**Kick-off: bench-top liquid chromatograph with built-in autosampler**

University hospitals and public core laboratories want to feed peptide samples to a mass spectrometer day and night, without staff. They buy by tender. Conformity with IEC 61010-1 must therefore be shown, and the laboratory's own technician must be able to change any wearing part of the liquid path within 30 minutes, on the bench, with hand tools.

Samples arrive on disposable plastic tips, 50 mm long with a 7.6 mm collar. The tips stand in 96-place racks of the standard 127.8 x 85.5 mm footprint, 9 mm apart. One loading must hold at least 500 tips. The machine brings any tip to the place of elution within 3 s, seats it with 45 N so that it seals, and afterwards drops it in a bin.

Each sample is eluted through its tip with a changing mix of water and acetonitrile, both with formic acid, at up to 20 bar. More of either solvent is mixed in after the tip. At least 25 microlitres of the result must then go to the column, in the order in which it formed, at up to 500 bar. The column stands at the spectrometer.

With the door shut, the instrument may take up 700 mm in width, 1050 mm in depth and 1000 mm in height, including everything that moves. Two people must be able to lift it: 50 kg at most, with bottles and racks. An outside supply gives 36 V and 200 W. A solvent leak must not reach the electrics, and people will load racks within reach of moving parts.

We plan 150 a year. The aim is a works cost of 16,000 euros, with no more than 25,000 euros of tooling in all. Processes and suppliers are open.

**Design reasoning**

**Two pressures and one plastic tip**

The brief wants 20 bar through the tip and 500 bar at the column. One circuit at 500 bar would save a valve, but the tip would have to hold it. I seal the tip with a zirconia needle whose ground taper wedges into the tip's cone over 7 mm, at a mean diameter of 1.3 mm. That is 28.2 mm² of contact. With a friction coefficient of 0.2, the 45 N give 45 / (28.2 x 0.244) = 6.5 N/mm², or 65 bar. That is three times the 20 bar, before the plastic creeps, and hopeless for 500.

So the eluate waits in a loop: 4 m of capillary with a 0.1 mm bore holds 31.4 microlitres. A six-port valve then puts the loop in line with a separate high-pressure pump. Four low-pressure pumps make the gradient. Two feed the needle, and two feed a mixing cross beside the port.

Twin-piston pumps with check valves would run without end, but the high-pressure pump only has to empty the loop. A single 25 mm stroke of a 2 mm piston gives 79 microlitres, more than twice the loop. The low-pressure pistons are 4 mm and give 314.

**Six racks, reached from behind**

Five racks hold 480 tips, so I need six, which hold 576. Three across and two deep would need 135 mm more X travel. The guard would grow from 610 to 745 mm, past the 700 allowed. Two across and three deep leaves room for port, wash well and stripper on the right. The needle then has to cover 390 by 270 mm.

A gantry on two side rails would be stiffer, but it needs a second guide and puts structure beside the racks. I choose one beam behind the deck with an arm reaching forward. The arm could be fixed, with a trolley on it, which would save depth behind. It would also hang 180 mm above the deck over whichever racks it stands at. I let the whole arm slide instead, so that it clears the front when drawn back. Its tail then reaches 842 mm behind the cabinet's front face. The 1050 mm allowance pays for that.

**Forty-five newtons at the end of an arm**

The port lies 386 mm ahead of the X rail, so seating a tip puts 45 x 0.386 = 17.4 N m on the X guide. On a 12 mm rail that is a couple of 1450 N. On the 24 mm wide rail it is 725 N, shared by two blocks, so X gets the wide one. Y has a 12 mm rail with blocks 57 mm apart, which see 17.4 / 0.057 = 305 N each from this moment. Z has a 9 mm rail.

The X carriage reaches the arm through a slot in the beam's cover. I keep the slot at 11 mm, too narrow for a finger, which leaves a waist 9 mm thick and 32 mm long. Stress there is about 42 N/mm², which aluminium would bear. Stiffness decides: over the 4 mm height of the waist, steel gives 0.07 mm at the needle and aluminium 0.2. The carriage is therefore milled from C45, while saddle, slide and drive blocks are 6061.

For the structure without its rail blocks I estimate 0.6 mm of give, still to be tested. Z has 5 mm left when the tip is seated, so the needle simply follows.

All three axes have the same belt drive. A 0.09 N m servo motor, a 3.75 to 1 belt stage at 85 % and a pulley of 6.37 mm pitch radius give 0.09 x 3.75 x 0.85 / 0.00637 = 45 N, and 65 N at peak. Without the reduction stage there would be about 14 N. Z must press 45 N on the tip and up to 8 N on the sprung foot that holds the rack down. The peak covers that without counting the slide's weight. Only Z has a brake, because only Z can fall.

Beam, arm and tower spine are extrusions in 6063, with the rail seats milled. The beam has a closed box with a diagonal strut under its rail, which can't be milled from one bar. Three dies take most of the tooling money. The eleven designs of caps, clamps and small covers are printed in PA12, since at 150 a year a mould for each would use up the tooling budget.

**Pumps behind a wet wall**

At 500 bar the 2 mm piston pushes back with 157 N. At 20 bar the 4 mm one needs 25 N. A geared stepper on a 1 mm ball screw could give many times that, so a blocked line would burst something. I put a coupling between them that slips at 0.05 N m. At 90 % efficiency that is 2π x 50 N mm x 0.9 / 1 mm, or about 280 N. That caps the high-pressure pump near 900 bar, and everything it feeds inside the instrument is rated for 1000. The same coupling caps the low-pressure pumps at 280 / 12.6 = 22 N/mm², or 223 bar. Their seals and sensors are rated for 250, and the PEEK tee and cross for 275. Without loss in the screw, though, it would be 314 N, or 1000 and 250 bar. That leaves nothing for the coupling's tolerance, so it must be set lower, yet still clear of the 157 N.

The five cassettes stand 72 mm apart behind a stainless steel panel, with only their heads showing in front. Valves, flow sensors and loop sit on the same panel. Below lies a vacuum-formed HDPE tray, which has no seam and also catches the drip from each pump's weep hole. Lines to needle, column and waste leave through the side walls, away from the boards. In pump heads and port the wetted metal is 316, and in the pressure sensors titanium. The rest is mainly PEEK, PTFE, ceramic and fused silica, with an EPDM ring at the port.

Chassis, panels and door are laser-cut 2 mm sheet, folded where needed, without tooling. The deck is milled from 8 mm plate, because racks and posts need pockets that put them back where they were.

**Wires that roll**

Eight identical drive boards on one CAN bus run three axes and five pumps, so a laboratory stocks one spare. The power switch is at the rear, under the arm's sweep. A latching stop button therefore sits in front, beside the door, and opens the relay that feeds axes, pumps and valves. The Z brake then closes, but X and Y have none and coast, at worst into their buffers. Flat cables roll in a lane behind the X rail and on a ledge in the arm, and are held at both ends of each loop. The two solvents for the needle stay apart in two capillaries inside one sleeve. The sleeve arches to the tower and takes up Z in a bow of 20 mm radius. The solvents first meet in the tee on the needle.

**Building it and getting back in**

The chassis takes the pump rest and fluid panel first. The cassettes then slide in from the rear, and seals and heads go on from the front. The sampler is built and tried on a stand, then set on two posts and held by four M6 bolts from below. The posts' feet are screwed to the chassis walls, so the seating moment doesn't hang on the deck alone.

For service, the door opens 120 degrees with its bottles. Two bolts hold a pump head, and two screws hold the plate that lifts out with the port. Their capillaries come off first.

**Against the brief**

- Tips: met, 576.
- Tip to port in 3 s: the farthest tip takes 0.4 s up, 0.85 s across and 0.5 s down at full speed. Ramps and the slow last millimetres are to be tested.
- Seating force of 45 N: to be tested. With the foot's spring Z needs about 51 N. The motor's 65 N peak covers that. During elution the brake holds it, with 0.1 x 3.75 / 0.00637 = 59 N, which is a thin margin. Tightness at 20 bar is to be tested too, over a whole elution: a closed brake doesn't follow the tip as it creeps. If it loosens, the motor must press again.
- Used tip into the bin: to be tested. Stripping it takes an estimated 29 N, and Z pulls 45 N, less the slide's weight.
- Eluate: met, 31.4 microlitres, first in, first out.
- 500 bar: to be tested. The piston needs 157 N, and the coupling slips at 280 N.
- Size: met. Width is 616 mm over the guard's screws, depth 935 mm from bottle tray to the arm's tail fully back, and height 900 mm. That is without the hood, for which 84, 115 and 100 mm are left.
- Mass: I budgeted 38.5 kg, but the pieces add up to about 43, and that is the mass I state. Still under 50, but that is with empty bottles, and the three on the door hold up to 0.75 kg. The hood comes on top. Its roof and walls, about 2.4 m² of 2 mm polycarbonate, would add 6 kg and leave next to nothing for all else on it. So hood or machine must become lighter, and this is to be weighed with the hood on.
- 36 V and 200 W: to be tested. Three axis motors alone can draw 150 W, so the controller moves the valves in turn and pauses pump refills while an axis moves.
- Leaks kept from the electrics: to be tested with a spill, in the tower and the right frame too. In the tower the needle line rises beside the Z home switch. In the frame the waste lines pass above the stop button's lead, which runs on to the backplane and so needs a drip loop.
- Service in 30 minutes: to be tested. I doubt the needle most, because it sits inside the sprung foot. It can come out down through the foot's nose, but if that takes too long, its round flange needs flats for a spanner.
- IEC 61010-1: not met as it stands. The guard is a strip 45 mm high that a hand can reach over, and the arm sweeps behind the cabinet unguarded. The stop button only helps once someone has pressed it. I chose open access to the racks, and a risk file alone can't defend it. Before release, a hood must enclose the racks and the arm's whole sweep, with a lid whose interlock brings X, Y and Z to rest and cuts their power before a hand can get in. It has to fit into the 115 mm of depth and the 6 kg that are still free with full bottles. Acetonitrile is flammable, so the vapour under the hood has to be worked out as well. The model doesn't have the hood, its lid or the interlock yet, and still shows only the low guard strip.
- Works cost and tooling: not costed. Quotes must show whether 16,000 and 25,000 euros are kept. Folded sheet, printed small parts, one drive design for three axes and one board design for eight motors serve them.

design.py (build123d, millimetres) builds the pieces and their assembly, and ends with product, the parts list, where each made piece names the folder of its shop programs. Its other words: bodies: what moves as one, the first standing still; joins: how the copies of a body hold; joints: a tree, each at 0 in the pose drawn; stops: copies that meet at the end of a range; couples: gears, screws, belts and cables; springs: their two ends; cables: drawn only; order: each copy with the way it comes from, and how far; show: about six seconds of the product at work; beside: lies by the product; yearly: how many are made in a year; spec: the ratings, loads, sizes and flows of such a product; drives: what moves each axis; tools: tool points with their payload. Part 1 of 5:

FILE: design.py
from functools import cache
from math import cos, radians, sin, tan

from build123d import *


UP, DOWN, RIGHT, LEFT, REAR, FRONT = (0, 0, 1), (0, 0, -1), (1, 0, 0), (-1, 0, 0), (0, 1, 0), (0, -1, 0)
CUT = Mode.SUBTRACT
BOTH = (-1, 1)
UNF = 4.83  # 10-32 UNF flat-bottom port
PITCH = {3: 0.5, 4: 0.7, UNF: 0.794, 5: 0.8, 6: 1, 8: 1, 10: 1, 16: 1.5}
PORT_TAP, PORT_NOSE = 11, 1.6  # its thread, and the way on to the flat floor that the fitting's nose seals on
CLEAR = {3: 3.4, 4: 4.5, 5: 5.5, 6: 6.6}
SINK = {3: 6.5, 4: 8, 5: 9.5, 6: 11}  # counterbores for cap screws
LEAD_IN, FLAT, RELIEF = 0.4, 0.5, 6.5  # a set screw's flat on a shaft; the relief in a pocket's corner

# Cabinet. Its datum lies on the bench, under the middle of the front face.
CAB_W, CAB_D, CAB_H, DECK_Z = 440, 420, 290, 305
SHEET, BEND_R = 2, 2
EDGE_BREAK = 0.3  # on the cut edges that a hand meets
SIDE_T, SEAM = 28, 0.3
HALF = CAB_W / 2 - SIDE_T
MID_Y, MID_Z = CAB_D / 2, DECK_Z - CAB_H / 2
DECK_T = 8
FLOOR_Z, TOP_Z = 17, DECK_Z - DECK_T
FLOOR_TOP = FLOOR_Z + SHEET
STANDOFF_D = {3: 4.2, 4: 7.1}  # press-in standoffs
SIDE_WINDOW = (300, 220)
FRAME_STUDS = [(u * 175, v * 105) for u in BOTH for v in BOTH]
PANEL_STUDS = [(u * 135, v * 95) for u in BOTH for v in BOTH]
CLINCH = {3: (4.2, 6.3, 1.5), 4: (5.4, 7.9, 2)}  # self-clinching nuts: shank, body, height
FEET = [(u * 168, y) for u in BOTH for y in (45, 375)]
NUT_CLEAR = 162  # half the width between the nuts in the chassis' floor and lips
SERVICE_Y, SERVICE_Z = (116, 326), (75, 255)  # the windows to the pumps, behind the side panels
DRIP_Y, DRIP_SIZE, DRIP_SHEET, DRIP_T, DRIP_DRAFT = 58, (372, 108, 14), 2, 1.5, 5  # under the port, the fluid panel and the pumps' weep holes; the wall thins as it is formed
FLUID_Y, FLUID_LIFT, BULKHEAD_Y, WALL_FLANGE = 85, 17.5, 340, 22
WALL_SCREWS = [(y + 14, z) for y in (FLUID_Y, BULKHEAD_Y) for z in (100, 220)]
DECK_SCREWS = [(u * 181, y) for u in BOTH for y in (65, 215, 320)]
REAR_SCREWS = [(u * (CAB_W / 2 - 18), MID_Z + v * 120) for u in BOTH for v in BOTH]
LINE_OUT = (-206, 335)  # where the needle line leaves the left frame
LINE_WALL = (68, 272)  # the lines leave the wet bay through its side walls and run on inside the frames, away from the boards; the right frame also holds the stop button and its lead
COLUMN_OUT, WASTE_OUT, WASTE_BOTTLE = (45, 153), (380, 286), (262, 380)  # in and beside the right frame
EARTH_AT, STUD_D, STUD_L, LUG_T, LUG_REACH, LUG_BARREL = (-110, 385), 4, 16, 0.8, 7.5, 9  # the earth stud in the chassis' floor, and its ring lugs
NUT_SIZE = {4: (7, 3.2), 5: (8, 2.5), 8: (13, 4), 16: (20, 5)}  # across flats, height
HOLE = {"frame": 5, "tube": 8, "lead": 10, "panel": 12, "loom": 14, "bulkhead": 24}  # for grommets; a lead's smaller plug passes its holes

# Door, hinges and bottles
DOOR_HALF, DOOR_Z, DOOR_GAP, DOOR_SWING = 188, (22, 292), 0.5, 120
DOOR_Y = -DOOR_GAP - SHEET
TAB_X, TAB_H, MAGNET_X = 209, 31, 201.5
HINGE_X, HINGE_Y, HINGE_SIZE, HINGE_HOLE = -191, -7, 36, (10.5, 9)
HINGE_Z = [MID_Z + v * 99 for v in BOTH]
TUBE_HOLES = [(-152 + 43 * k, 261) for k in range(3)]
TRAY_X, TRAY_W, TRAY_D, TRAY_T, TRAY_Z = -46, 244, 91, 3, (32, 89)
BOTTLE_D, BOTTLE_H, BOTTLE_PITCH, BOTTLE_Y, NECK_D = 70, 130, 77, -52, 45  # GL45 neck
TRAY_SEAM = sum(TRAY_Z) / 2
TRAY_SCREWS = [(TRAY_X + u * BOTTLE_PITCH, TRAY_SEAM + v * 9) for u in BOTH for v in BOTH]
BOTTLES = [(TRAY_X + k * BOTTLE_PITCH, BOTTLE_Y) for k in (-1, 0, 1)]
CAP_PORT, SLACK_Z = 7, 115
TUBE_BOWS = [[(-143, -40, 217), (-155, -17, 252)], [(-66, -42, 231), (-93, -20, 257)], [(-59, -42, 221), (-62, -17, 253)]]  # from the bottles up to each hole

# Deck
RACK_L, RACK_W, RACK_H, RACK_TOP, TIP_PITCH = 127.8, 85.5, 42, 11, 9  # ANSI/SLAS footprint
DECK_POCKET, RACK_PLAY, POST_PLAY = 2, 0.3, 0.15
RACKS = [(x, 62 + 95 * k) for k in range(3) for x in (-108, 27)]
RACK_Z = DECK_Z - DECK_POCKET
PORT_AT, WASH_AT, WASH_SCREW = (180, 28), (125, 60), 16
WASH_L = 40  # the wash well's stem
PLATE_X, PLATE_Y, PLATE_LAP, PLATE_TONGUE = (128, 150), (34, 60), 10, 3  # the port's plate, let into the deck's corner
PLATE_SCREWS = [(x, PLATE_Y[1] - PLATE_LAP / 2) for x in (157, 170)]
SEAL_BORE, SEAL_CORD, GLAND_D, GLAND_H = 1, 1, 2.9, 1.2  # the O-ring is squeezed 20 % between the tip's end and the gland's wall
GLAND_Z, GLAND_T, GLAND_BORE, GLAND_SEAT, TIP_ROOM = -18.5, 2.9, 0.4, 8.5, (1.4, 0.8)  # about 1 microlitre lies between the ring and the fitting
PORT_SIZE, PORT_SCREW, PORT_H = (16, 40), 15, GLAND_T - GLAND_Z + PORT_NOSE + PORT_TAP
CROSS_Z, CROSS_ARM, CROSS_EAR, CROSS_BORE = -24, 13, 13, 0.15
SEAT_D, SEAT_Z = 7.6, 27  # the tube that bears the tip's collar, inside the foot's nose
PORT_THREAD, GUIDE_D, GUIDE_BORE, GUIDE_NECK, GUIDE_THREAD_END = 10, 20, 5.6, 8.4, 3  # M10 x 1
GUIDE_NOSE, GUIDE_POINT, GUIDE_UNDER, GUIDE_TOP = 1.6, 118, DECK_T + SEAM, 14
STRIPPER_AT, STRIPPER_H, STRIPPER_W, STRIPPER_SLOT, DROP_X, KEYHOLE = (170, 130), 26, 40, 4, 228, 7
CHUTE_T, CHUTE_X, CHUTE_DROP, CHUTE_L, CHUTE_ANGLE = 1.5, 223, 37, 55, 35
STRIPPER_SCREWS = [(0, v * 12) for v in BOTH]
DECK_LEADS = [(-58, 395, HOLE["loom"]), (62, 395, HOLE["lead"]), (133, 395, HOLE["lead"])]
BIN_AT, BIN_H = (281, 140), 150

# Fluid panel and electronics
PUMP_X, PUMP_Z = [72 * k for k in range(-2, 3)], 64
FLOW_Z, FLOW_SCREW = 124, 14
SENSOR_HOLE = (31, 104)
VALVES = [(-125, 190), (-25, 190), (144, 190)]
VALVE_SIZE, VALVE_SCREW, VALVE_L = 42, 29, 95
SPOOL_AT, SPOOL_D, SPOOL_W = (60, 225), 94, 8
PANEL_EARTH, WASTE_AT, WASTE_SCREW = (-140, 262), (-60, 260), 25
UNION_X, UNION_D, UNION_L, UNION_W, UNION_SCREWS = 36, 8, 27, 20, (12, 26)  # the column's union stands behind the door, over the drip tray
PANEL_WAYS = [(-12, 278)] + [(x + SENSOR_HOLE[0], SENSOR_HOLE[1]) for x in PUMP_X]
BULKHEAD_WAYS = [(-165, 140), (100, 190)]
BACKPLANE_AT, BACKPLANE_SIZE, BACKPLANE_CORNER, BACKPLANE_LIFT = (-40, 190), (170, 100), 3, 8
BACKPLANE_HOLES = [(u * 79, v * 44) for u in (-1, 0, 1) for v in BOTH]
BACKPLANE_EARTH = BACKPLANE_HOLES[4]  # plated, beside the inlet: here 0 V is tied to earth
BACKPLANE_PLUGS = {"inlet": (62, -41), "switch": (32, -41), "pumps": (77, 18), "sampler": (60, 42), "bus": (44, 42), "solvent valve": (-20, 42), "loop valve": (-40, 42),
                   "refill valve": (-60, 42), "waste": (-78, 8), "fan": (-78, -8), "start": (-78, -26), "stop": (-78, 24)}
ETHERNET_AT, ETHERNET_JACK = (-38, -35), (-38, -49, 14)  # the module, and its jack's mouth
BOARD_SIZE, BOARD_CORNER, BOARD_T, BOARD_LIFT, PLUG_H = (90, 40), 2, 1.6, 6, 7
BOARD_HOLES = [(u * 41, v * 15) for u in BOTH for v in BOTH]
BOARD_PLUGS = {"in": (-28, 14), "out": (-28, -14), "motor": (27, 15), "encoder": (25.5, -15.5), "home": (10.5, -15.5), "pressure": (1.5, -15.5), "flow": (-8.5, -15.5)}
FAN_AT, FAN_SIZE, FAN_T, FAN_PITCH = (120, 110), 80, 25, 71.5
SOCKETS = [(-140, 70), (-20, 70), (20, 70)]  # supply, Ethernet, start contact
SOCKET_SCREWS = [(9.5, 12), (-9.5, -12)]  # D-series panel cut-out
SWITCH_AT = (-85, 70)
STOP_AT, STOP_D, STOP_L = (205, 200), 16, 30  # the stop button, beside the door in the right frame's front edge

# Pump cassette. Its datum is the barrel's front face, with z toward the head.
PUMP_SIZE, BARREL_L, HOUSING_L, COLLAR_L, MOTOR_PLATE_T = 50, 105, 10, 46, 4
RAM_D, RAM_L, RAM_FRONT, STROKE = 26, 52, -30, (-10, 15)
RAM_REAR = RAM_FRONT - RAM_L
NUT_SEAT, COUPLING_ROOM, GEAR_PILOT, SENSOR_THREAD, SENSOR_FLOOR = 12.04, 35, 22.05, 8, 11
PIN_D, PIN_SEAT, PIN_L, PIN_FOOT, PIN_Z = 6, 5.98, 16, 6, RAM_FRONT - 7
TIE, HEAD_BOLT, NUT_BOLT, GEAR_BOLT = 20, 17, 9, 14
TIES = [(u * TIE, v * TIE) for u in BOTH for v in BOTH]
PUMP_MOUNT = [(u * TIE, u * TIE) for u in BOTH]
HEAD_D, HEAD_L, HEAD_PORT, HEAD_GAP, SPIGOT_D, SPIGOT_L = 42, 40, 26, 0.2, 27.5, 3  # the head bears on its backing ring, clear of the barrel
RING_L, BACK_UP_L, SHIM_T, WEEP, WEEP_D, WEEP_GROOVE = 7.5, 2, 1, 5, 1.5, (3, 1)
PISTON_LOW, PISTON_HIGH, PISTON_L, SEAL_D, SEAL_L = 4, 2, 43, 8, 2.5
SEAL_ROOM, SEAL_LEAD, SEAL_LEAD_ANGLE = 0.3, 0.9, 20  # a seat is so much deeper than its seal, and its mouth opens to 8.65 for lips of 8.4
RING_Z = -SPIGOT_L - RING_L
FERRULE_D, FERRULE_L, FERRULE_NECK, PISTON_FLOAT, END_PLAY = 8, 3, 5.5, 0.3, 0.05  # the piston floats in the ram, and follows its seal
SUPPORT_PILOT, SUPPORT_L, SUPPORT_FLANGE, SUPPORT_SINK, SUPPORT_BOLT = 20, 10.5, 6, 3, 13  # support unit FK5
JOURNAL_L, SCREW_END, SCREW_END_D, GEAR_SHAFT_D = SUPPORT_L + SUPPORT_FLANGE, 14, 4, 6
COUPLING_D, COUPLING_Z, COUPLING_L, COUPLING_SCREWS, SLIP_TORQUE = 26, -52, 32, (4, 27), 0.05
PUMP_BOARD_Z, PUMP_SENSOR_Z = -BARREL_L / 2, -58
REST_AT, REST_SCREWS, REST_FOOT, REST_HALF = (-19, -75), (-110, 110), 32, 171

# Belt drive, the same on X, Y and Z. Its datum is the output shaft on the mounting wall, with x toward the idler.
DRIVE_LIFT, DRIVE_T, DRIVE_BOSS, DRIVE_W, DRIVE_X = 18, 4, 13, 42, (-61, 22)
MOTOR_X, MOTOR_D, MOTOR_L, BRAKE_L, MOTOR_BOLT = -38.4, 42, 27, 18, 11  # centre distance of a 158 mm GT2 belt
MOTOR_PILOT, MOTOR_HOLE = 16.6, 3.6  # 0.3 of play each way sets that belt's tension
DRIVE_SCREWS = [(x, v * 17.5) for x in (-57.5, 18.5) for v in BOTH]
PULLEY_D = {16: 9.7, 20: 12.2, 60: 37.7}  # GT2 tip diameters
BELT_T, BELT_W, BELT_Z, SHORT_BELT_Z, TRAVEL_PER_TURN = 0.75, 6, 34, 9, 40
STRAND = PULLEY_D[20] / 2 + BELT_T
IDLER_Z, IDLER_W, IDLER_FOOT, IDLER_SCREWS = 32, 10, 7, (-14, -28)
CLAMP_L, CLAMP_H, CLAMP_BASE = 18, 22, 5
CLAMP_SCREWS = [(u * 5, -6.5) for u in BOTH]
SHAFT_D, SHAFT_L, HUB_L, HUB_SCREW, BEARING_D, BEARING_W = 5, 45, 16, 12.5, 16, 5
BEARING_SEAT = BEARING_D - 0.01  # 16 N7
BEARING_GAP = DRIVE_BOSS + 2 - 2 * BEARING_W  # a spacer fills it, between the inner rings
# Profile rails: width, height, counterbore depth, screw; blocks: width, height over the seat, gap under them, length, screw pitch across and along
RAIL = {"MGW12": (24, 8.5, 4.5, 4), "MGN12": (12, 8, 4.5, 3), "MGN9": (9, 6.5, 3.5, 3)}
BLOCK = {"MGW12": (40, 14, 3.4, 46, 28, 15), "MGN12": (27, 13, 3, 35, 20, 15), "MGN9": (20, 10, 2, 40, 15, 16)}
X_GUIDE, Y_GUIDE, Z_GUIDE = RAIL
SHOULDER_W, SHOULDER_H, FENCE = 1.5, 1, 1.5  # each rail lies on a milled seat against a shoulder, and its blocks against a fence
DOWEL_D, DOWEL_L, DOWEL_SEAT, DOWEL_SLIP = 3, 10, 2.98, 3.02
BUFFER_D, ARM_BUFFER_D, BUFFER_SLEEVE, BUFFER_H, PAD_D, PAD_L, SENSOR_T = 12, 20, 6, 7, 12, 12, 3
OVERRUN = 6.5  # X and Y are free for so much past the touch of a buffer, which stops 0.6 J in 5.5
RIBBON_W, RIBBON_T, CLIP_L, CLIP_H, CLIP_REACH, CLIP_SHEET = 7.6, 1.5, 8, 7.5, 7.6, 2.5  # a flat cable; a clip holds two, CLIP_REACH from its screw
MAGNET_D, MAGNET_L, MAGNET_SEAT, MAGNET_SUNK = 4, 6, 4.1, 2  # the home switches see these magnets from 11 mm

# X beam. Its datum is its lower front edge, over the cabinet's middle.
BEAM_Y, BEAM_Z, BEAM_D, BEAM_H, BEAM_ENDS, CAP_L, CAP_RECESS = 350, 386, 106, 92, (-250, 285), 17, 1 + OVERRUN
BEAM_X0, BEAM_X1 = BEAM_ENDS[0] + CAP_L, BEAM_ENDS[1] - CAP_L
BEAM_WALL, BEAM_FLOOR, BEAM_BOSS, SHELF_Z, SHELF_T, RAIL_SEAT, BOX_Y, STRUT_H = 3, 4, 10, 26, 5, 66, 48, 4  # a strut at 45 degrees keeps the box under the rail square
BEAM_PORTS = [(5.5, 6), (BEAM_D - 5.5, 6), (84.5, 58)]
X_RANGE, X_RAIL_Y, X_DRIVE, X_SPAN = (-340, 50), 64, (-169, 25), 436
X_RAIL, X_RAIL_SCREWS = (BEAM_X0, BEAM_X1 + 4), range(-200, 241, 40)
X_BOARDS, X_SENSOR, WIRE_WAYS, X_PAD = (-98, 14, 126), (-152, 82, RAIL_SEAT - 0.5), (-42, 70), (49, 85)
LANE, LANE_Z, LANE_FLOOR, LANE_RIB = (90, BEAM_D - BEAM_WALL), 58, 4, (2, 76)  # the flat cables roll behind the rail, and leave the boards open from above
LANE_Y = sum(LANE) / 2
ANCHOR_X, ANCHOR_BEND, ANCHOR_MOUTH, ANCHOR_SCREW, ANCHOR_GRIP = 100, 5.5, -12, 11, 6  # their fixed end
PLUG_X, LEAD_X = -55, (12, 131)
BEAM_EARTH = (WIRE_WAYS[1], 9, SHELF_Z)
COVER_Y, COVER_SCREW, COVER_SLOT = (12, 34, 74, 96), 11.5, 11  # too narrow for a finger
COVER_SCREWS = [(x, y) for x in (BEAM_X0 - COVER_SCREW, BEAM_X1 + COVER_SCREW) for y in COVER_Y]
POST_X, POST_Y, POST_SIZE, POST_HEAD = 175, 43, (30, 40), (40, 97, 15)
POST_WALL, POST_BOLT, POST_SPIGOT, POST_FRONT = 3, 10, 3, 7
BEAM_SEATS = (16, BEAM_FLOOR), (LANE_Y, BEAM_BOSS)  # for the screws into each post's head, which reaches back under the beam's rear wall
POST_H = BEAM_Z - RACK_Z - POST_HEAD[2]
POST_FOOT, POST_FOOT_SCREW = (26, 48, 28), 18  # under the chassis' lip
GUARD_X, GUARD_Y, GUARD_Z, GUARD_H, GUARD_T = (-272, 338), (-52, 457), 313, 45, 5
BRACKET_T, BRACKET_W, BRACKET_Y, BRACKET_X, BRACKET_HOLE = 4, 50, 42, (-226, 257), 15
GUARD_SCREW, GUARD_SCREW_Z, BUSH_D, BUSH_FLANGE = 55, 348, 6, 0.8

# X carriage and saddle. Their datum is the middle of the neck.
NECK_X, NECK_ENDS, NECK_W, NECK_H, CARRIAGE_X, CARRIAGE_T = 196, (-17, 15), 18, 20, (-90, 23), 10
WAIST_W, WAIST_Z = COVER_SLOT - 2, (11, 15)  # where the neck passes the covers
X_BLOCKS, X_BLOCK_GRIP, X_CLAMP, SADDLE_SCREWS = (-60, -3), 7, -2, [(-10.5, 8), (9, 4)]
SADDLE_H, SADDLE_T, SADDLE_FOOT, SADDLE_Y, COLUMN_HALF = 37, 7, 8, (-53, 57), 17
Y_RAIL_X, Y_BLOCKS, Y_CLAMP = -5, (-28.5, 28.5), 48
WING_Y, LUG_X, LUG_Y, LUG_H = (18, 38), 31, (20, 38), 11.5  # the lug meets the arm's buffers
X_CLIP, Y_CLIP = (5, LANE_Y - CLIP_REACH - X_RAIL_Y), (26, sum(WING_Y) / 2)
X_MAGNET, Y_MAGNET = (sum(X_BLOCKS) / 2, X_SENSOR[1] - X_RAIL_Y), (Y_RAIL_X + 8.5, SADDLE_Y[0], SADDLE_H - SADDLE_T / 2)

# Y arm. Its datum is the middle of the lower front edge of its profile.
ARM_X, ARM_Y, ARM_Z, ARM_W, ARM_H, ARM_L, ARM_CAP = 206, 91, 484, 68, 58, 483, 6
ARM_WALL, ARM_ROOF, ARM_BEAD, MOUNT_T, MOUNT_LEFT = 3, 6, 6.4, 8, -58
CEILING = ARM_H - ARM_ROOF
ARM_PORTS = [(u * 30.8, z) for u in BOTH for z in (3.2, 54.8)]
ARM_DOWELS = [(u * 22, ARM_H - ARM_ROOF / 2) for u in BOTH]
LEDGE_X, LEDGE_Y, LEDGE_CLIP = 13, (40, 385), (NECK_X + Y_CLIP[0] - ARM_X, 222)  # the flat cables roll on this ledge
Y_RANGE, Y_DRIVE, Y_SPAN = (-10, 260), (6, 421), 402
ARM_RAIL_X = NECK_X + Y_RAIL_X - ARM_X
Y_RAIL, Y_RAIL_SCREWS = (1, 386), range(16, 367, 25)
Y_BLOCK_AT = [BEAM_Y + X_RAIL_Y + y - ARM_Y for y in Y_BLOCKS]
Y_BUFFERS = [(11, BEAM_Y + X_RAIL_Y - ARM_Y + y + v * ARM_BUFFER_D / 2 - end) for y, v, end in zip(LUG_Y, BOTH, Y_RANGE[::-1])]
Y_SENSOR_Z, ARM_WAY = 35.5, (19, 40)
NIP_T, NIP_SLIT, NIP_FRONT, NIP_SCREWS = 2, 3, 5, ((16, 27), (406, 436))  # the covers over the Y belt's idler and its drive
NIP_X, NIP_TOP, NIP_Y = ARM_W / 2 - ARM_BEAD, 27, (33, BEAM_Y + X_RAIL_Y - ARM_Y + SADDLE_Y[1] - Y_RANGE[0] + OVERRUN)

# Z tower. Its datum is the needle's axis, level with the tower's lower edge.
TOWER_Z, TOWER_H, TOWER_END, WINDOW_TOP = 380, 520, 3, 222
TOWER_LEFT, TOWER_FRONT, STEP_X, STEP_Y, TOWER_RIGHT, TOWER_BACK = -33, -50, 34, -25, 72, 55
WINDOW_H, COVER_H = WINDOW_TOP - TOWER_END, TOWER_H - TOWER_END - WINDOW_TOP - 2 * SEAM
SPINE_WALL, LIP, GROOVE_DEPTH, RETURN_Y, STRIP_X = 5, 1.5, 4, 37, 27
BACK_WALL, RIGHT_WALL = TOWER_BACK - SPINE_WALL, TOWER_RIGHT - SPINE_WALL
SPINE_PORTS = [(-31, 51.5), (68.5, 51.5), (68.5, -21.5)]
SPINE_SCREWS = [(u * 22, z) for u in BOTH for z in (117, 149)]
SPINE_DOWELS = [(u * 22, 133) for u in BOTH]
Z_RANGE, Z_DRIVE, Z_SPAN = (-23, 140), (16, 448), 278
Z_RAIL, Z_RAIL_SCREWS, Z_BLOCKS, Z_CLAMP = (5, 302), (12, 52, 92, 172, 232, 292), (62, 140), 220
Z_LUG, Z_LUG_H = (41, 164), 8.5  # the blocks' fence, whose ends meet the buffers
Z_BUFFERS = [(14, z + v * BUFFER_D / 2 + end) for z, v, end in zip(Z_LUG, BOTH, Z_RANGE)]
Z_SENSOR, Z_MAGNET, Z_BLOCK_GRIP = (-15, 285), (-14.5, 160), 3
Z_TRAVEL = 110  # the height at which the tip clears the racks
SLIDE_Y, SLIDE_W, WING_X, WING_T = (33, 40), 36, 47, 7
RIB_W, RIB_H, RIB_PLAY = 6, 1.5, 0.04  # the tool's blocks are keyed to the slide
RIB_GROOVE = ((RIB_W + RIB_PLAY) / 2, SLIDE_Y[0] - RIB_H - 0.5)  # its side and its floor
TOOL_HALF, TOOL_Y, TOOL_STEM, TOOL_SCREW = 29, (-9, 7), 17, 9
LOWER_Z, HEAD_Z, COUPLER_Z, COUPLER_HALF, COUPLER_Y = (6, 33), (168, 186), (186, 204), 15, -14
HEAD_SCREWS, LINE_Y = (14, 26), 7
LINE_AT, LINE_D, LINE_BORE, LINE_LOOP = (-25, 38), 1.2, 2.5, 318  # the needle line rises beside the slide, and rolls down to the tool in a bow of R20
GRIP_D, GRIP_L, GRIP_SEAT, GRIP_BOSS = 4, 8, 3.8, 7  # soft sleeves hold it where it enters, and at both ends of the bow
HORN_R, HORN_SCREW, LINE_CLAMP_Z, LINE_CLAMP_SCREW, LINE_SIDE = 10, -14, (252, 270), (-22, 256), -19.5
ROD_X, ROD_D, ROD_L, COLLAR_H, TEE_H = 23, 4, 250, 5, 20
ROD_GUIDE, ROD_SEAT = ROD_D + 0.1, ROD_D - 0.02
FOOT_Z, FOOT_T, FOOT_STROKE, NOSE_L, NOSE_SPIGOT, NOSE_SCREW = -38, 6, 38, 30, 12, 11.5
SPRING_D, SPRING_WIRE, SPRING_FREE, SPRING_COILS = 6.5, 0.5, 170, 50
SPRING_L = HEAD_Z[0] - LOWER_Z[1] - COLLAR_H
TIP_Z, TIP_L, TIP_COLLAR, TIP_COLLAR_D, TIP_MOUTH, TIP_OUTLET, TIP_SOCKET = -35, 50, 3, 7.6, 4.4, 0.5, 6
NEEDLE_D, NEEDLE_BORE, NEEDLE_SHORT, NEEDLE_LAND, NEEDLE_GRIP = 5.2, 0.15, 5, 7, 0.015
NEEDLE_SLIM, NEEDLE_SLIM_Z = 2.4, (-17, 8)  # from the tip's rim
TEE_STEM, TEE_PORT, TEE_SEAT, TEE_NUT = 10, 9, 8, 4
NEEDLE_SHANK = LOWER_Z[1] - LOWER_Z[0] - TEE_STEM


# ---------------------------------------------------------------- features, used inside BuildPart

def seat(point, normal, x_dir=None):
    """The place of a part whose z axis points along normal."""
    return Plane(point, x_dir=x_dir, z_dir=normal).location


def ring_of(radius, count, start=0):
    return [(radius * cos(radians(start + 360 * k / count)), radius * sin(radians(start + 360 * k / count))) for k in range(count)]


def block(x0, x1, y0, y1, z0, z1, r=0, mode=Mode.ADD):
    with BuildSketch(Plane.XY.offset(z0)) as plan:
        with Locations(((x0 + x1) / 2, (y0 + y1) / 2)):
            RectangleRounded(x1 - x0, y1 - y0, r) if r else Rectangle(x1 - x0, y1 - y0)
    extrude(plan.sketch, z1 - z0, mode=mode)


def pin(points, way, d, length, mode=Mode.ADD):
    with Locations(*[seat(p, way) for p in points]):
        Cylinder(d / 2, length, align=(Align.CENTER, Align.CENTER, Align.MIN), mode=mode)


def disc(d, z0, z1, mode=Mode.ADD):
    pin([(0, 0, z0)], UP, d, z1 - z0, mode)


def hexagon(across_flats, z0, z1, mode=Mode.ADD):
    with BuildSketch(Plane.XY.offset(z0)) as plan:
        RegularPolygon(across_flats / 2, 6, major_radius=False)
    extrude(plan.sketch, z1 - z0, mode=mode)


def turned(*points, mode=Mode.ADD):
    """Revolves a profile of (radius, z) about z."""
    with BuildSketch(Plane.XZ) as profile:
        Polygon(*points, align=None)
    revolve(profile.sketch, Axis.Z, mode=mode)


def drill(points, way, d, depth):
    pin(points, way, d, depth, CUT)


def blind_tap(points, way, d, depth):
    """A thread at its major diameter, with the tap drill three pitches deeper."""
    drill(points, way, d, depth)
    drill(points, way, round((d - PITCH[d]) * 20) / 20, depth + 3 * PITCH[d])


def tube_port(points, way):
    drill(points, way, UNF, PORT_TAP)
    drill(points, way, 4.05, PORT_TAP + PORT_NOSE)


def counterbore(points, way, d, depth, head_depth):
    drill(points, way, CLEAR[d], depth)
    drill(points, way, SINK[d], head_depth)


def cone_out(points, way, d_mouth, d_end):
    """A 90 degree countersink or lead-in."""
    with Locations(*[seat(p, way) for p in points]):
        Cone(d_mouth / 2, d_end / 2, (d_mouth - d_end) / 2, align=(Align.CENTER, Align.CENTER, Align.MIN), mode=CUT)


def countersink(points, way, depth):
    """For an ISO 10642 M3 head."""
    drill(points, way, CLEAR[3], depth)
    cone_out(points, way, 6.8, CLEAR[3] - 0.4)


def relieved_pocket(x, y, length, width, z0, z1):
    """Takes a piece with sharp corners."""
    block(x - length / 2, x + length / 2, y - width / 2, y + width / 2, z0, z1, mode=CUT)
    drill([(x + u * (length - RELIEF) / 2, y + v * width / 2, z0) for u in BOTH for v in BOTH], UP, RELIEF, z1 - z0)


def flat_on(d, z0, z1):
    block(-d, d, d / 2 - FLAT, d, z0, z1, mode=CUT)


def corners(sketch, *points):
    return [sketch.vertices().sort_by_distance((*p, 0))[0] for p in points]


def outline(*points, plane=Plane.XY):
    """A closed sketch on plane; a third number rounds that corner."""
    with BuildSketch() as figure:
        Polygon(*[p[:2] for p in points], align=None)
        for x, y, radius in (p for p in points if len(p) > 2):
            fillet(corners(figure, (x, y)), radius)
    return plane * figure.sketch


def folded(*middle, t=SHEET, r=BEND_R, plane=Plane.XY):
    """The section of a bent sheet, from the points of its middle line."""
    ways = [(Vector(b) - Vector(a)).normalized() for a, b in zip(middle, middle[1:])]
    sides = {side: [] for side in BOTH}
    for point, before, after in zip(middle, [None, *ways], [*ways, None]):
        across = sum((Vector(-w.Y, w.X) for w in (before, after) if w is not None), Vector())
        mitre = 1 if before is None or after is None else 1 + before.dot(after)
        for side in BOTH:
            p = Vector(point) + across * (side * t / 2 / mitre)
            bend = () if before is None or after is None else (r if side * before.cross(after).Z > 0 else r + t,)
            sides[side].append((p.X, p.Y, *bend))
    return outline(*sides[-1], *sides[1][::-1], plane=plane)


def tray(length, width, depth, t, r):
    """A sheet with four flanges along +z and closed corners."""
    x, y, edge = length / 2, width / 2, r + t
    extrude(folded((-x + t / 2, depth), (-x + t / 2, t / 2), (x - t / 2, t / 2), (x - t / 2, depth), t=t, r=r, plane=Plane.XZ), y - edge, both=True)
    extrude(folded((-y + t / 2, depth), (-y + t / 2, t / 2), (y - t / 2, t / 2), (y - t / 2, depth), t=t, r=r, plane=Plane.YZ), x - edge, both=True)
    for side in BOTH:
        block(*sorted((side * x, side * (x - t))), -y + t / 2, y - t / 2, edge, depth)


def slots(points, length, width, angle, plane, depth):
    with BuildSketch(plane) as pattern:
        with Locations(*points):
            SlotOverall(length, width, rotation=angle)
    extrude(pattern.sketch, depth, both=True, mode=CUT)


def break_edges(sheet, size, but=()):
    """Chamfers a sheet's cut edges on both faces, but for the open box corners given. Round holes stay square: clinch nuts, heads and grommets bear there."""
    skin, cut = set(), set()
    for face in sheet.faces():
        narrow = 2 * face.area < SHEET * sum(edge.length for edge in face.edges())
        (cut if narrow else skin).update(face.edges())
    edges = [edge for edge in sheet.edges() if edge in skin and edge in cut and not edge.is_closed]
    if size:
        chamfer([edge for edge in edges if all(edge.distance_to(corner) > 2.5 * SHEET for corner in but)], size)


# ---------------------------------------------------------------- cabinet

def make_chassis(edge_break=EDGE_BREAK):
    x, low, high, lip, post = HALF - SHEET / 2, FLOOR_Z + SHEET / 2, TOP_Z - SHEET / 2, HALF - 18, BEAM_Y + POST_Y
    with BuildPart() as part:
        extrude(folded((-lip, high), (-x, high), (-x, low), (x, low), (x, high), (lip, high), plane=Plane.XZ.offset(-3)), CAB_D - 6, dir=REAR)
        block(-HALF, HALF, 0, 50, TOP_Z - 18, TOP_Z, mode=CUT)  # room for the tip port
        extrude(outline(*[(SERVICE_Y[u], SERVICE_Z[v], 8) for u, v in ((0, 0), (1, 0), (1, 1), (0, 1))], plane=Plane.YZ), HALF, both=True, mode=CUT)
        for side in BOTH:
            inward = (-side, 0, 0)
            drill([(side * HALF, y, z) for y, z in WALL_SCREWS], inward, CLEAR[4], SHEET)
            drill([(side * HALF, MID_Y + u, MID_Z + v) for u, v in FRAME_STUDS + PANEL_STUDS], inward, STANDOFF_D[4], SHEET)
            drill([(side * HALF, *LINE_WALL)], inward, HOLE["tube"], SHEET)
            block(*sorted((side * lip, side * (HALF - SHEET - POST_FOOT[0]))), post - POST_FOOT[1] / 2, CAB_D - 3, TOP_Z - SHEET, TOP_Z)  # the post bolts clamp the lip here
            drill([(side * POST_X, post + v * POST_BOLT, TOP_Z) for v in BOTH], DOWN, CLEAR[6], SHEET)
            drill([(side * HALF, post + v * POST_FOOT_SCREW, TOP_Z - SHEET - POST_FOOT[2] / 2) for v in BOTH], inward, CLEAR[5], SHEET)
        drill([(HALF, *COLUMN_OUT)], LEFT, HOLE["tube"], SHEET)
        drill([(*EARTH_AT, FLOOR_Z)], UP, STUD_D, SHEET)
        drill([(x, y, TOP_Z) for x, y in DECK_SCREWS], DOWN, CLINCH[4][0], SHEET)
        drill([(x, y, FLOOR_Z) for x, y in FEET + [(x, REST_Y + REST_FOOT) for x in REST_SCREWS]], UP, CLINCH[4][0], SHEET)
        slots([(14 * k, 280) for k in range(-10, 11)], 60, 5, 90, Plane.XY.offset(FLOOR_Z), SHEET)  # air inlet
        break_edges(part, edge_break)
    return part.part


def make_side_frame(side, edge_break=EDGE_BREAK):
    """x runs along the cabinet's depth, z inward from the outer face. The left frame carries the hinges, the right one the magnets and the stop button."""
    front, bend = side * CAB_D / 2, BEND_R + SHEET
    with BuildPart() as part:
        tray(CAB_D, CAB_H, SIDE_T - SEAM, SHEET, BEND_R)
        block(-SIDE_WINDOW[0] / 2, SIDE_WINDOW[0] / 2, -SIDE_WINDOW[1] / 2, SIDE_WINDOW[1] / 2, 0, SHEET, r=8, mode=CUT)
        drill([(u, v, 0) for u, v in FRAME_STUDS], UP, CLEAR[4], SHEET)
        drill([(-front, z - MID_Z, CAB_W / 2 - x) for x, z in REAR_SCREWS if x > 0], (side, 0, 0), CLINCH[3][0], SHEET)
        if side < 0:
            drill([(front, z - MID_Z, CAB_W / 2 + x) for x, z in hinge_holes(-1)], RIGHT, CLINCH[3][0], SHEET)
            drill([(LINE_OUT[1] - MID_Y, CAB_H / 2, CAB_W / 2 + LINE_OUT[0])], FRONT, HOLE["frame"], SHEET)
        else:
            drill([(front, z - MID_Z, CAB_W / 2 - MAGNET_X) for z in HINGE_Z], LEFT, 10.1, SHEET)
            drill([(front, STOP_AT[1] - MID_Z, CAB_W / 2 - STOP_AT[0])], LEFT, STOP_D + 0.2, SHEET)
            drill([(MID_Y - y, z - MID_Z, 0) for y, z in (COLUMN_OUT, WASTE_OUT)], UP, HOLE["tube"], SHEET)
        break_edges(part, edge_break, but=[(u * (CAB_D / 2 - bend), v * (CAB_H / 2 - bend), SHEET) for u in BOTH for v in BOTH])
    return part.part


def make_side_panel(edge_break=EDGE_BREAK):
    x, y = (size / 2 - 1 for size in SIDE_WINDOW)
    with BuildPart() as part:
        block(-x, x, -y, y, 0, SHEET, r=7)
        drill([(u, v, 0) for u, v in PANEL_STUDS], UP, CLEAR[4], SHEET)
        break_edges(part, edge_break)
    return part.part


def cross_wall():
    """An upright wall across the chassis, with its front face at y = 0 and a flange for two nuts at each side."""
    x = HALF - SHEET - SEAM - SHEET / 2
    extrude(folded((-x, WALL_FLANGE), (-x, SHEET / 2), (x, SHEET / 2), (x, WALL_FLANGE), plane=Plane.XY.offset(FLOOR_TOP + 0.5)), TOP_Z - FLOOR_TOP - SHEET - 1, dir=UP)
    for side in BOTH:
        drill([(side * (x + SHEET / 2), y - FLUID_Y, z) for y, z in WALL_SCREWS[:2]], (-side, 0, 0), CLINCH[4][0], SHEET)
        for z in (FLOOR_TOP, TOP_Z - 2 * SHEET - 1):  # clears the chassis' nuts and bends
            block(*sorted((side * NUT_CLEAR, side * HALF)), 0, WALL_FLANGE, z, z + 3, mode=CUT)


def make_fluid_panel():
    def pierce(points, d):
        drill([(x, 0, z) for x, z in points], REAR, d, SHEET)

    with BuildPart() as part:
        cross_wall()
        block(-HALF, HALF, 0, WALL_FLANGE, FLOOR_TOP, FLOOR_TOP + FLUID_LIFT, mode=CUT)  # the drip tray passes under it
        pierce([(x, PUMP_Z) for x in PUMP_X], HEAD_D + 1)
        pierce([(x + u, PUMP_Z + v) for x in PUMP_X for u, v in PUMP_MOUNT], CLEAR[4])
        pierce(PANEL_WAYS, HOLE["panel"])
        pierce([(x + u * FLOW_SCREW, FLOW_Z + 11) for x in PUMP_X for u in BOTH] + [(WASTE_AT[0] + u * WASTE_SCREW, WASTE_AT[1]) for u in BOTH], CLINCH[3][0])
        pierce([(x, z + v * VALVE_SCREW) for x, z in VALVES for v in BOTH] + [SPOOL_AT] + [(UNION_X + u, COLUMN_OUT[1]) for u in UNION_SCREWS], CLINCH[4][0])
        pierce([PANEL_EARTH], STUD_D)
        for x, z in VALVES:
            block(x - VALVE_SIZE / 2 - 0.5, x + VALVE_SIZE / 2 + 0.5, 0, SHEET, z - VALVE_SIZE / 2 - 0.5, z + VALVE_SIZE / 2 + 0.5, mode=CUT)
    return part.part


def make_union_bracket():
    """Holds the column's union out from the fluid panel, and earths it. y = 0 is the panel's face."""
    reach = FLUID_Y - COLUMN_OUT[0]
    with BuildPart() as part:
        extrude(folded((UNION_SCREWS[1] + 7, -SHEET / 2), (-SHEET / 2, -SHEET / 2), (-SHEET / 2, -reach - UNION_W / 2)), UNION_W / 2, both=True)
        fillet(part.edges().filter_by(Axis.X).group_by(Axis.Y)[0], 5)
        drill([(0, -reach, 0)], LEFT, UNION_D + 0.2, SHEET)
        drill([(u, 0, 0) for u in UNION_SCREWS], FRONT, CLEAR[4], SHEET)
    return part.part


def make_bulkhead():
    with BuildPart() as part:
        cross_wall()
        drill([(BACKPLANE_AT[0] - u, 0, BACKPLANE_AT[1] + v) for u, v in BACKPLANE_HOLES], REAR, STANDOFF_D[3], SHEET)
        drill([(x, 0, z) for x, z in BULKHEAD_WAYS], REAR, HOLE["bulkhead"], SHEET)
        slots([(FAN_AT[0] + 12 * k, 80) for k in range(-6, 4)], 70, 6, 90, Plane.XZ, SHEET)
        slots([(EARTH_AT[0], FLOOR_Z)], 2 * (STUD_L + STUD_D), 2 * STUD_D, 90, Plane.XZ, SHEET)  # it passes over the earth stud
    return part.part


def make_rear_panel(edge_break=EDGE_BREAK):
    """Seen from the front: x and y are the cabinet's x and z."""
    with BuildPart() as part:
        block(-HALF - 18, HALF + 18, FLOOR_Z, DECK_Z - 2, 0, SHEET, r=4)
        drill([(x, z, 0) for x, z in REAR_SCREWS] + [(x + u, z + v, 0) for x, z in SOCKETS for u, v in SOCKET_SCREWS], UP, CLEAR[3], SHEET)
        drill([(x, z, 0) for x, z in SOCKETS], UP, 24, SHEET)
        drill([(x, z, 0) for x, z in fan_screws()], UP, CLEAR[4], SHEET)
        block(SWITCH_AT[0] - 9.6, SWITCH_AT[0] + 9.6, SWITCH_AT[1] - 6.45, SWITCH_AT[1] + 6.45, 0, SHEET, mode=CUT)
        for k in range(-4, 5):
            slots([(FAN_AT[0] + 8 * k, FAN_AT[1])], 2 * round((38 ** 2 - (8 * k) ** 2) ** 0.5), 5, 90, Plane.XY, SHEET)
        break_edges(part, edge_break)
    return part.part


def make_pump_rest():
    high = PUMP_Z - PUMP_SIZE / 2 - FLOOR_TOP
    with BuildPart() as part:
        extrude(folded((-12, high - SHEET / 2), (18, high - SHEET / 2), (18, SHEET / 2), (42, SHEET / 2), plane=Plane.YZ), REST_HALF, both=True)
        drill([(x + REST_AT[0], 0, high) for x in PUMP_X], DOWN, CLINCH[4][0], SHEET)
        drill([(x, REST_FOOT, 0) for x in REST_SCREWS], UP, CLEAR[4], SHEET)
    return part.part


def basin(inset):
    """The drip tray as a solid, with its skin moved in by inset."""
    length, width, high = DRIP_SIZE
    with BuildPart() as part:
        with BuildSketch(Plane.XY.offset(high)) as rim:
            RectangleRounded(length - 2 * inset, width - 2 * inset, 10 - inset)
        extrude(rim.sketch, high - inset, dir=DOWN, taper=DRIP_DRAFT)
        fillet(part.edges().group_by(Axis.Z)[0], 5 - inset)
        with Locations(*[(x, y - DRIP_Y) for x, y in FEET if y < FLUID_Y]):  # these dimples sit over the front feet's nuts
            Cone(7.5 + 1.4 * inset, 5 + 0.4 * inset, 2.5 + inset, align=(Align.CENTER, Align.CENTER, Align.MIN), mode=CUT)
    return part.part


def make_drip_tray():
    with BuildPart() as part:
        add(basin(0))
        add(basin(DRIP_T), mode=CUT)
    return part.part


def make_door(edge_break=EDGE_BREAK):
    """Seen from the front: x and y are the cabinet's x and z."""
    with BuildPart() as part:
        block(-DOOR_HALF, DOOR_HALF, *DOOR_Z, 0, SHEET, r=2)
        for z in HINGE_Z:
            block(DOOR_HALF - 5, TAB_X, z - TAB_H / 2, z + TAB_H / 2, 0, SHEET, r=2)
        drill([(x, z, 0) for x, z in TUBE_HOLES], UP, HOLE["tube"], SHEET)
        drill([(x, z, 0) for x, z in hinge_holes(1)], UP, CLINCH[3][0], SHEET)
        drill([(x, z, 0) for x, z in TRAY_SCREWS], UP, CLINCH[4][0], SHEET)
        break_edges(part, edge_break)
    return part.part


def make_bottle_tray(side):
    """The shelf (side -1) and the holder above it meet behind the bottles."""
    t, level = TRAY_T, TRAY_Z[side > 0] - side * TRAY_T / 2
    with BuildPart() as part:
        extrude(folded((-TRAY_D, level), (-t / 2, level), (-t / 2, TRAY_SEAM + side * SEAM), t=t, r=t, plane=Plane.YZ), TRAY_W / 2, both=True)
        fillet(part.edges().filter_by(Axis.Z).group_by(Axis.Y)[0], 40)
        drill([(x - TRAY_X, 0, z) for x, z in TRAY_SCREWS if side * (z - TRAY_SEAM) > 0], FRONT, CLEAR[4], t)
        if side > 0:
            drill([(x - TRAY_X, y - DOOR_Y, TRAY_Z[1]) for x, y in BOTTLES], DOWN, BOTTLE_D + 2, t)
    return part.part


def plate_plan(rear, seam=0):
    """The port's plate, or with no seam its place in the deck."""
    (left, step), front, right = (x + seam for x in PLATE_X), PLATE_Y[0] - seam, HALF - SEAM
    corner = (1,) if seam else ()
    return [(left, 0), (right, 0, *corner), (right, rear - seam), (step, rear - seam, 4.5 - seam), (step, front, 4.5 + seam), (left, front, 4.5 - seam)]


def make_deck():
    posts = [(u * POST_X, BEAM_Y + POST_Y) for u in BOTH]
    with BuildPart() as part:
        block(-HALF + SEAM, HALF - SEAM, 0, CAB_D, 0, DECK_T, r=1)
        extrude(outline(*plate_plan(PLATE_Y[1] - PLATE_LAP)), DECK_T, dir=UP, mode=CUT)
        extrude(outline(*plate_plan(PLATE_Y[1]), plane=Plane.XY.offset(DECK_T)), PLATE_TONGUE, dir=DOWN, mode=CUT)
        for x, y in RACKS:
            relieved_pocket(x, y, RACK_L + 2 * RACK_PLAY, RACK_W + 2 * RACK_PLAY, DECK_T - DECK_POCKET, DECK_T)
        for x, y in posts:
            relieved_pocket(x, y, *(size + 2 * POST_PLAY for size in POST_SIZE), DECK_T - DECK_POCKET, DECK_T)
        counterbore([(x, y, DECK_T) for x, y in DECK_SCREWS], DOWN, 4, DECK_T, 4.2)
        drill([(x, y, 0) for x, y in PLATE_SCREWS], UP, 3, DECK_T)
        drill([(*WASH_AT, 0)], UP, 16.5, DECK_T)
        drill([(WASH_AT[0] + u * WASH_SCREW, WASH_AT[1], 0) for u in BOTH] + [(STRIPPER_AT[0] + u, STRIPPER_AT[1] + v, 0) for u, v in STRIPPER_SCREWS], UP, 4, DECK_T)
        drill([(x, y + v * POST_BOLT, 0) for x, y in posts for v in BOTH], UP, CLEAR[6], DECK_T)
        for x, y, d in DECK_LEADS:
            drill([(x, y, 0)], UP, d, DECK_T)
    return part.part


def make_port_plate():
    """It lifts out of the deck with the port and the cross."""
    with BuildPart() as part:
        extrude(outline(*plate_plan(PLATE_Y[1] - PLATE_LAP, SEAM)), DECK_T, dir=UP)
        extrude(outline(*plate_plan(PLATE_Y[1], SEAM), plane=Plane.XY.offset(DECK_T)), PLATE_TONGUE, dir=DOWN)
        drill([(*PORT_AT, 0)], UP, 10.2, DECK_T)
        counterbore([(PORT_AT[0], PORT_AT[1] + v * PORT_SCREW, DECK_T) for v in BOTH], DOWN, 4, DECK_T, 4.2)
        drill([(x, y, DECK_T) for x, y in PLATE_SCREWS], DOWN, CLEAR[3], PLATE_TONGUE)
    return part.part


def make_port_body():
    """It stays dry: the guide clamps the gland on the floor of its bore, and the fitting seals on the gland's underside."""
    x, y = (size / 2 for size in PORT_SIZE)
    with BuildPart() as part:
        block(-x, x, -y, y, -PORT_H, 0, r=2)
        blind_tap([(0, 0, 0)], DOWN, PORT_THREAD, 12)
        drill([(0, 0, 0)], DOWN, GLAND_SEAT, GLAND_T - GLAND_Z)
        tube_port([(0, 0, -PORT_H)], UP)
        blind_tap([(0, v * PORT_SCREW, 0) for v in BOTH], DOWN, 4, 10)
        blind_tap([(-x, CROSS_EAR, CROSS_Z)], RIGHT, 3, 8.5)
    return part.part

def make_port_gland():
    """Walls the O-ring in, round the tip's end. z = 0 is the face that the guide bears on."""
    r, ring, room, bore, floor = GUIDE_NECK / 2, GLAND_D / 2, TIP_ROOM[0] / 2, GLAND_BORE / 2, -GLAND_H - TIP_ROOM[1]
    with BuildPart() as part:
        turned((ring, 0), (r - 0.2, 0), (r, -0.2), (r, 0.2 - GLAND_T), (r - 0.2, -GLAND_T), (bore, -GLAND_T), (bore, floor), (room, floor), (room, -GLAND_H), (ring, -GLAND_H))
    return part.part


def make_port_guide():
    """Its nose leads the tip into the O-ring and shuts the gland. Its upper end bears the tip's collar against the needle."""
    nose, bore, neck, crest, rim = GUIDE_NOSE / 2, GUIDE_BORE / 2, GUIDE_NECK / 2, PORT_THREAD / 2, GUIDE_D / 2
    funnel = GLAND_Z + 1 + (bore - nose) / tan(radians(GUIDE_POINT / 2))
    with BuildPart() as part:
        turned((bore, funnel), (nose, GLAND_Z + 1), (nose, GLAND_Z), (neck - LEAD_IN, GLAND_Z), (neck, GLAND_Z + LEAD_IN), (neck, -11), (crest, -10.2), (crest, GUIDE_THREAD_END),
               (neck, GUIDE_THREAD_END), (neck, GUIDE_UNDER), (rim, GUIDE_UNDER), (rim, GUIDE_TOP - 0.5), (rim - 0.5, GUIDE_TOP), (SEAT_D / 2, GUIDE_TOP),
               (SEAT_D / 2, SEAT_Z - 0.2), (SEAT_D / 2 - 0.2, SEAT_Z), (bore + 0.2, SEAT_Z), (bore, SEAT_Z - 0.2))
        drill([(u * 7.3, 0, GUIDE_TOP) for u in BOTH], DOWN, 2.5, 3)  # for a pin spanner
    return part.part


def make_wash_well():
    with BuildPart() as part:
        turned((0, -WASH_L), (7.5, -WASH_L), (8, 0.5 - WASH_L), (8, 0), (22, 0), (22, 7), (21, 8), (4, 8), (4, -22), (0, -22))
        tube_port([(0, 0, -WASH_L)], UP)
        drill([(0, 0, -WASH_L)], UP, 2, WASH_L)
        drill([(u * WASH_SCREW, 0, 0) for u in BOTH], UP, CLEAR[4], 8)
    return part.part


def make_stripper():
    """The tip goes down through the round end of the keyhole, moves into the slot, and stays behind as the needle rises."""
    top, drop = STRIPPER_H - SHEET / 2, DROP_X - STRIPPER_AT[0]
    with BuildPart() as part:
        extrude(folded((-8, SHEET / 2), (15, SHEET / 2), (15, top), (drop + 14, top), plane=Plane.XZ), STRIPPER_W / 2, both=True)
        drill([(u, v, 0) for u, v in STRIPPER_SCREWS], UP, CLEAR[4], SHEET)
        drill([(drop, -KEYHOLE, STRIPPER_H)], DOWN, 9, SHEET)
        slots([(drop, 0)], 2 * KEYHOLE + STRIPPER_SLOT, STRIPPER_SLOT, 90, Plane.XY.offset(top), SHEET)
    return part.part


def make_chute():
    """Leads a stripped tip past the bin's rim."""
    x, level, lean = CHUTE_X - STRIPPER_AT[0], CHUTE_T / 2, radians(CHUTE_ANGLE)
    path = (-8, level), (x, level), (x, -CHUTE_DROP), (x + CHUTE_L * sin(lean), -CHUTE_DROP - CHUTE_L * cos(lean))
    with BuildPart() as part:
        extrude(folded(*path, t=CHUTE_T, r=CHUTE_T, plane=Plane.XZ), STRIPPER_W / 2, both=True)
        drill([(u, v, 0) for u, v in STRIPPER_SCREWS], UP, CLEAR[4], CHUTE_T)
    return part.part


def make_loop_spool():
    r = SPOOL_D / 2
    with BuildPart() as part:
        turned((2.25, 0), (r - 0.5, 0), (r, 0.5), (r, SPOOL_W), (r + 5, SPOOL_W), (r + 5, SPOOL_W + 3), (2.25, SPOOL_W + 3))
    return part.part


def make_backplane():
    x, y = (size / 2 for size in BACKPLANE_SIZE)
    with BuildPart() as part:
        block(-x, x, -y, y, 0, BOARD_T, r=BACKPLANE_CORNER)
        drill([(u, v, 0) for u, v in BACKPLANE_HOLES], UP, 3.2, BOARD_T)
    return part.part


def make_drive_board():
    x, y = (size / 2 for size in BOARD_SIZE)
    with BuildPart() as part:
        block(-x, x, -y, y, 0, BOARD_T, r=BOARD_CORNER)
        drill([(u, v, 0) for u, v in BOARD_HOLES], UP, 3.2, BOARD_T)
    return part.part


# ---------------------------------------------------------------- pump cassette

def make_pump_barrel():
    half, recess = PUMP_SIZE / 2, SHIM_T - RING_Z
    with BuildPart() as part:
        block(-half, half, -half, half, -BARREL_L, 0)
        drill([(0, 0, -BARREL_L)], UP, RAM_D, BARREL_L)
        cone_out([(0, 0, -BARREL_L)], UP, RAM_D + 2 * LEAD_IN, RAM_D)
        drill([(0, 0, 0)], DOWN, SPIGOT_D, recess)
        cone_out([(0, 0, 0)], DOWN, SPIGOT_D + 2 * LEAD_IN, SPIGOT_D)
        blind_tap([(u * HEAD_BOLT, 0, 0) for u in BOTH] + [(u, v, 0) for u, v in PUMP_MOUNT], DOWN, 4, 11.5)
        blind_tap([(u, v, -BARREL_L) for u, v in TIES], UP, 4, 11.5)
        drill([(0, -half, RING_Z + WEEP)], REAR, 2.5, half)  # a leak drips from here into the tray
        blind_tap([(-v, half, PUMP_BOARD_Z - u) for u, v in BOARD_HOLES], FRONT, 3, 6)
        counterbore([(REST_AT[0], half, REST_AT[1])], FRONT, 4, PUMP_SIZE, 19)
        blind_tap([(half, 0, PUMP_SENSOR_Z)], LEFT, 3, 6)
        slots([(0, PIN_Z + sum(STROKE) / 2)], STROKE[1] - STROKE[0] + PIN_D + 0.06, PIN_D + 0.06, 90, Plane.YZ.offset(half), 14)  # stops the ram turning
    return part.part


def make_bearing_housing():
    """Centres the ball screw's support unit on the barrel's bore."""
    half, spigot = PUMP_SIZE / 2, RAM_D / 2 - 0.02
    with BuildPart() as part:
        block(-half, half, -half, half, -HOUSING_L, 0)
        turned((0, 0), (spigot, 0), (spigot, 3), (0, 3))
        drill([(0, 0, -HOUSING_L)], UP, SUPPORT_PILOT, HOUSING_L + 3)
        cone_out([(0, 0, -HOUSING_L)], UP, SUPPORT_PILOT + 0.6, SUPPORT_PILOT)
        blind_tap([(x, y, -HOUSING_L) for x, y in ring_of(SUPPORT_BOLT, 4, 45)], UP, 3, 6.5)
        drill([(u, v, 0) for u, v in TIES], DOWN, CLEAR[4], HOUSING_L)
    return part.part


def make_motor_plate():
    """Its collar surrounds the coupling and the support unit's flange."""
    half, top = PUMP_SIZE / 2, MOTOR_PLATE_T + COLLAR_L
    with BuildPart() as part:
        block(-half, half, -half, half, 0, top)
        drill([(0, 0, top)], DOWN, COUPLING_ROOM, COLLAR_L)
        drill([(0, 0, 0)], UP, GEAR_PILOT, MOTOR_PLATE_T)
        cone_out([(0, 0, 0)], UP, GEAR_PILOT + 0.6, GEAR_PILOT)
        drill([(u, v, 0) for u, v in TIES], UP, CLEAR[4], top)
        drill([(u, v, 0) for u, v in ring_of(GEAR_BOLT, 4)], UP, CLEAR[3], MOTOR_PLATE_T)
        drill([(0, half, top + HOUSING_L + COUPLING_Z + z) for z in COUPLING_SCREWS], FRONT, 6.5, 10)  # for the coupling's key
    return part.part


def make_ram():
    r, pocket = RAM_D / 2 - 0.03, FERRULE_D / 2 + PISTON_FLOAT
    with BuildPart() as part:
        turned((0, -FERRULE_L - END_PLAY), (pocket, -FERRULE_L - END_PLAY), (pocket, 0), (r - 0.5, 0), (r, -0.5), (r, -RAM_L + 0.5), (r - 0.5, -RAM_L),
               (NUT_SEAT / 2, -RAM_L), (NUT_SEAT / 2, -RAM_L + 13), (3.5, -RAM_L + 13), (3.5, -11), (0, -11))
        for z, way in ((0, DOWN), (-RAM_L, UP)):
            blind_tap([(0, v * NUT_BOLT, z) for v in BOTH], way, 3, 7.5)
        drill([(RAM_D / 2, 0, PIN_Z - RAM_FRONT)], LEFT, PIN_SEAT, RAM_D / 2 - PIN_FOOT)
    return part.part


def make_piston_keeper():
    """Draws the piston back, and leaves it free sideways."""
    with BuildPart() as part:
        disc(RAM_D - 1, 0, SHIM_T)
        disc(FERRULE_NECK + 2 * PISTON_FLOAT, 0, SHIM_T, CUT)
        drill([(0, v * NUT_BOLT, 0) for v in BOTH], UP, CLEAR[3], SHIM_T)
    return part.part


def make_seal_retainer():
    with BuildPart() as part:
        disc(SPIGOT_D - 0.3, 0, SHIM_T)
        disc(PISTON_LOW + 1, 0, SHIM_T, CUT)
    return part.part
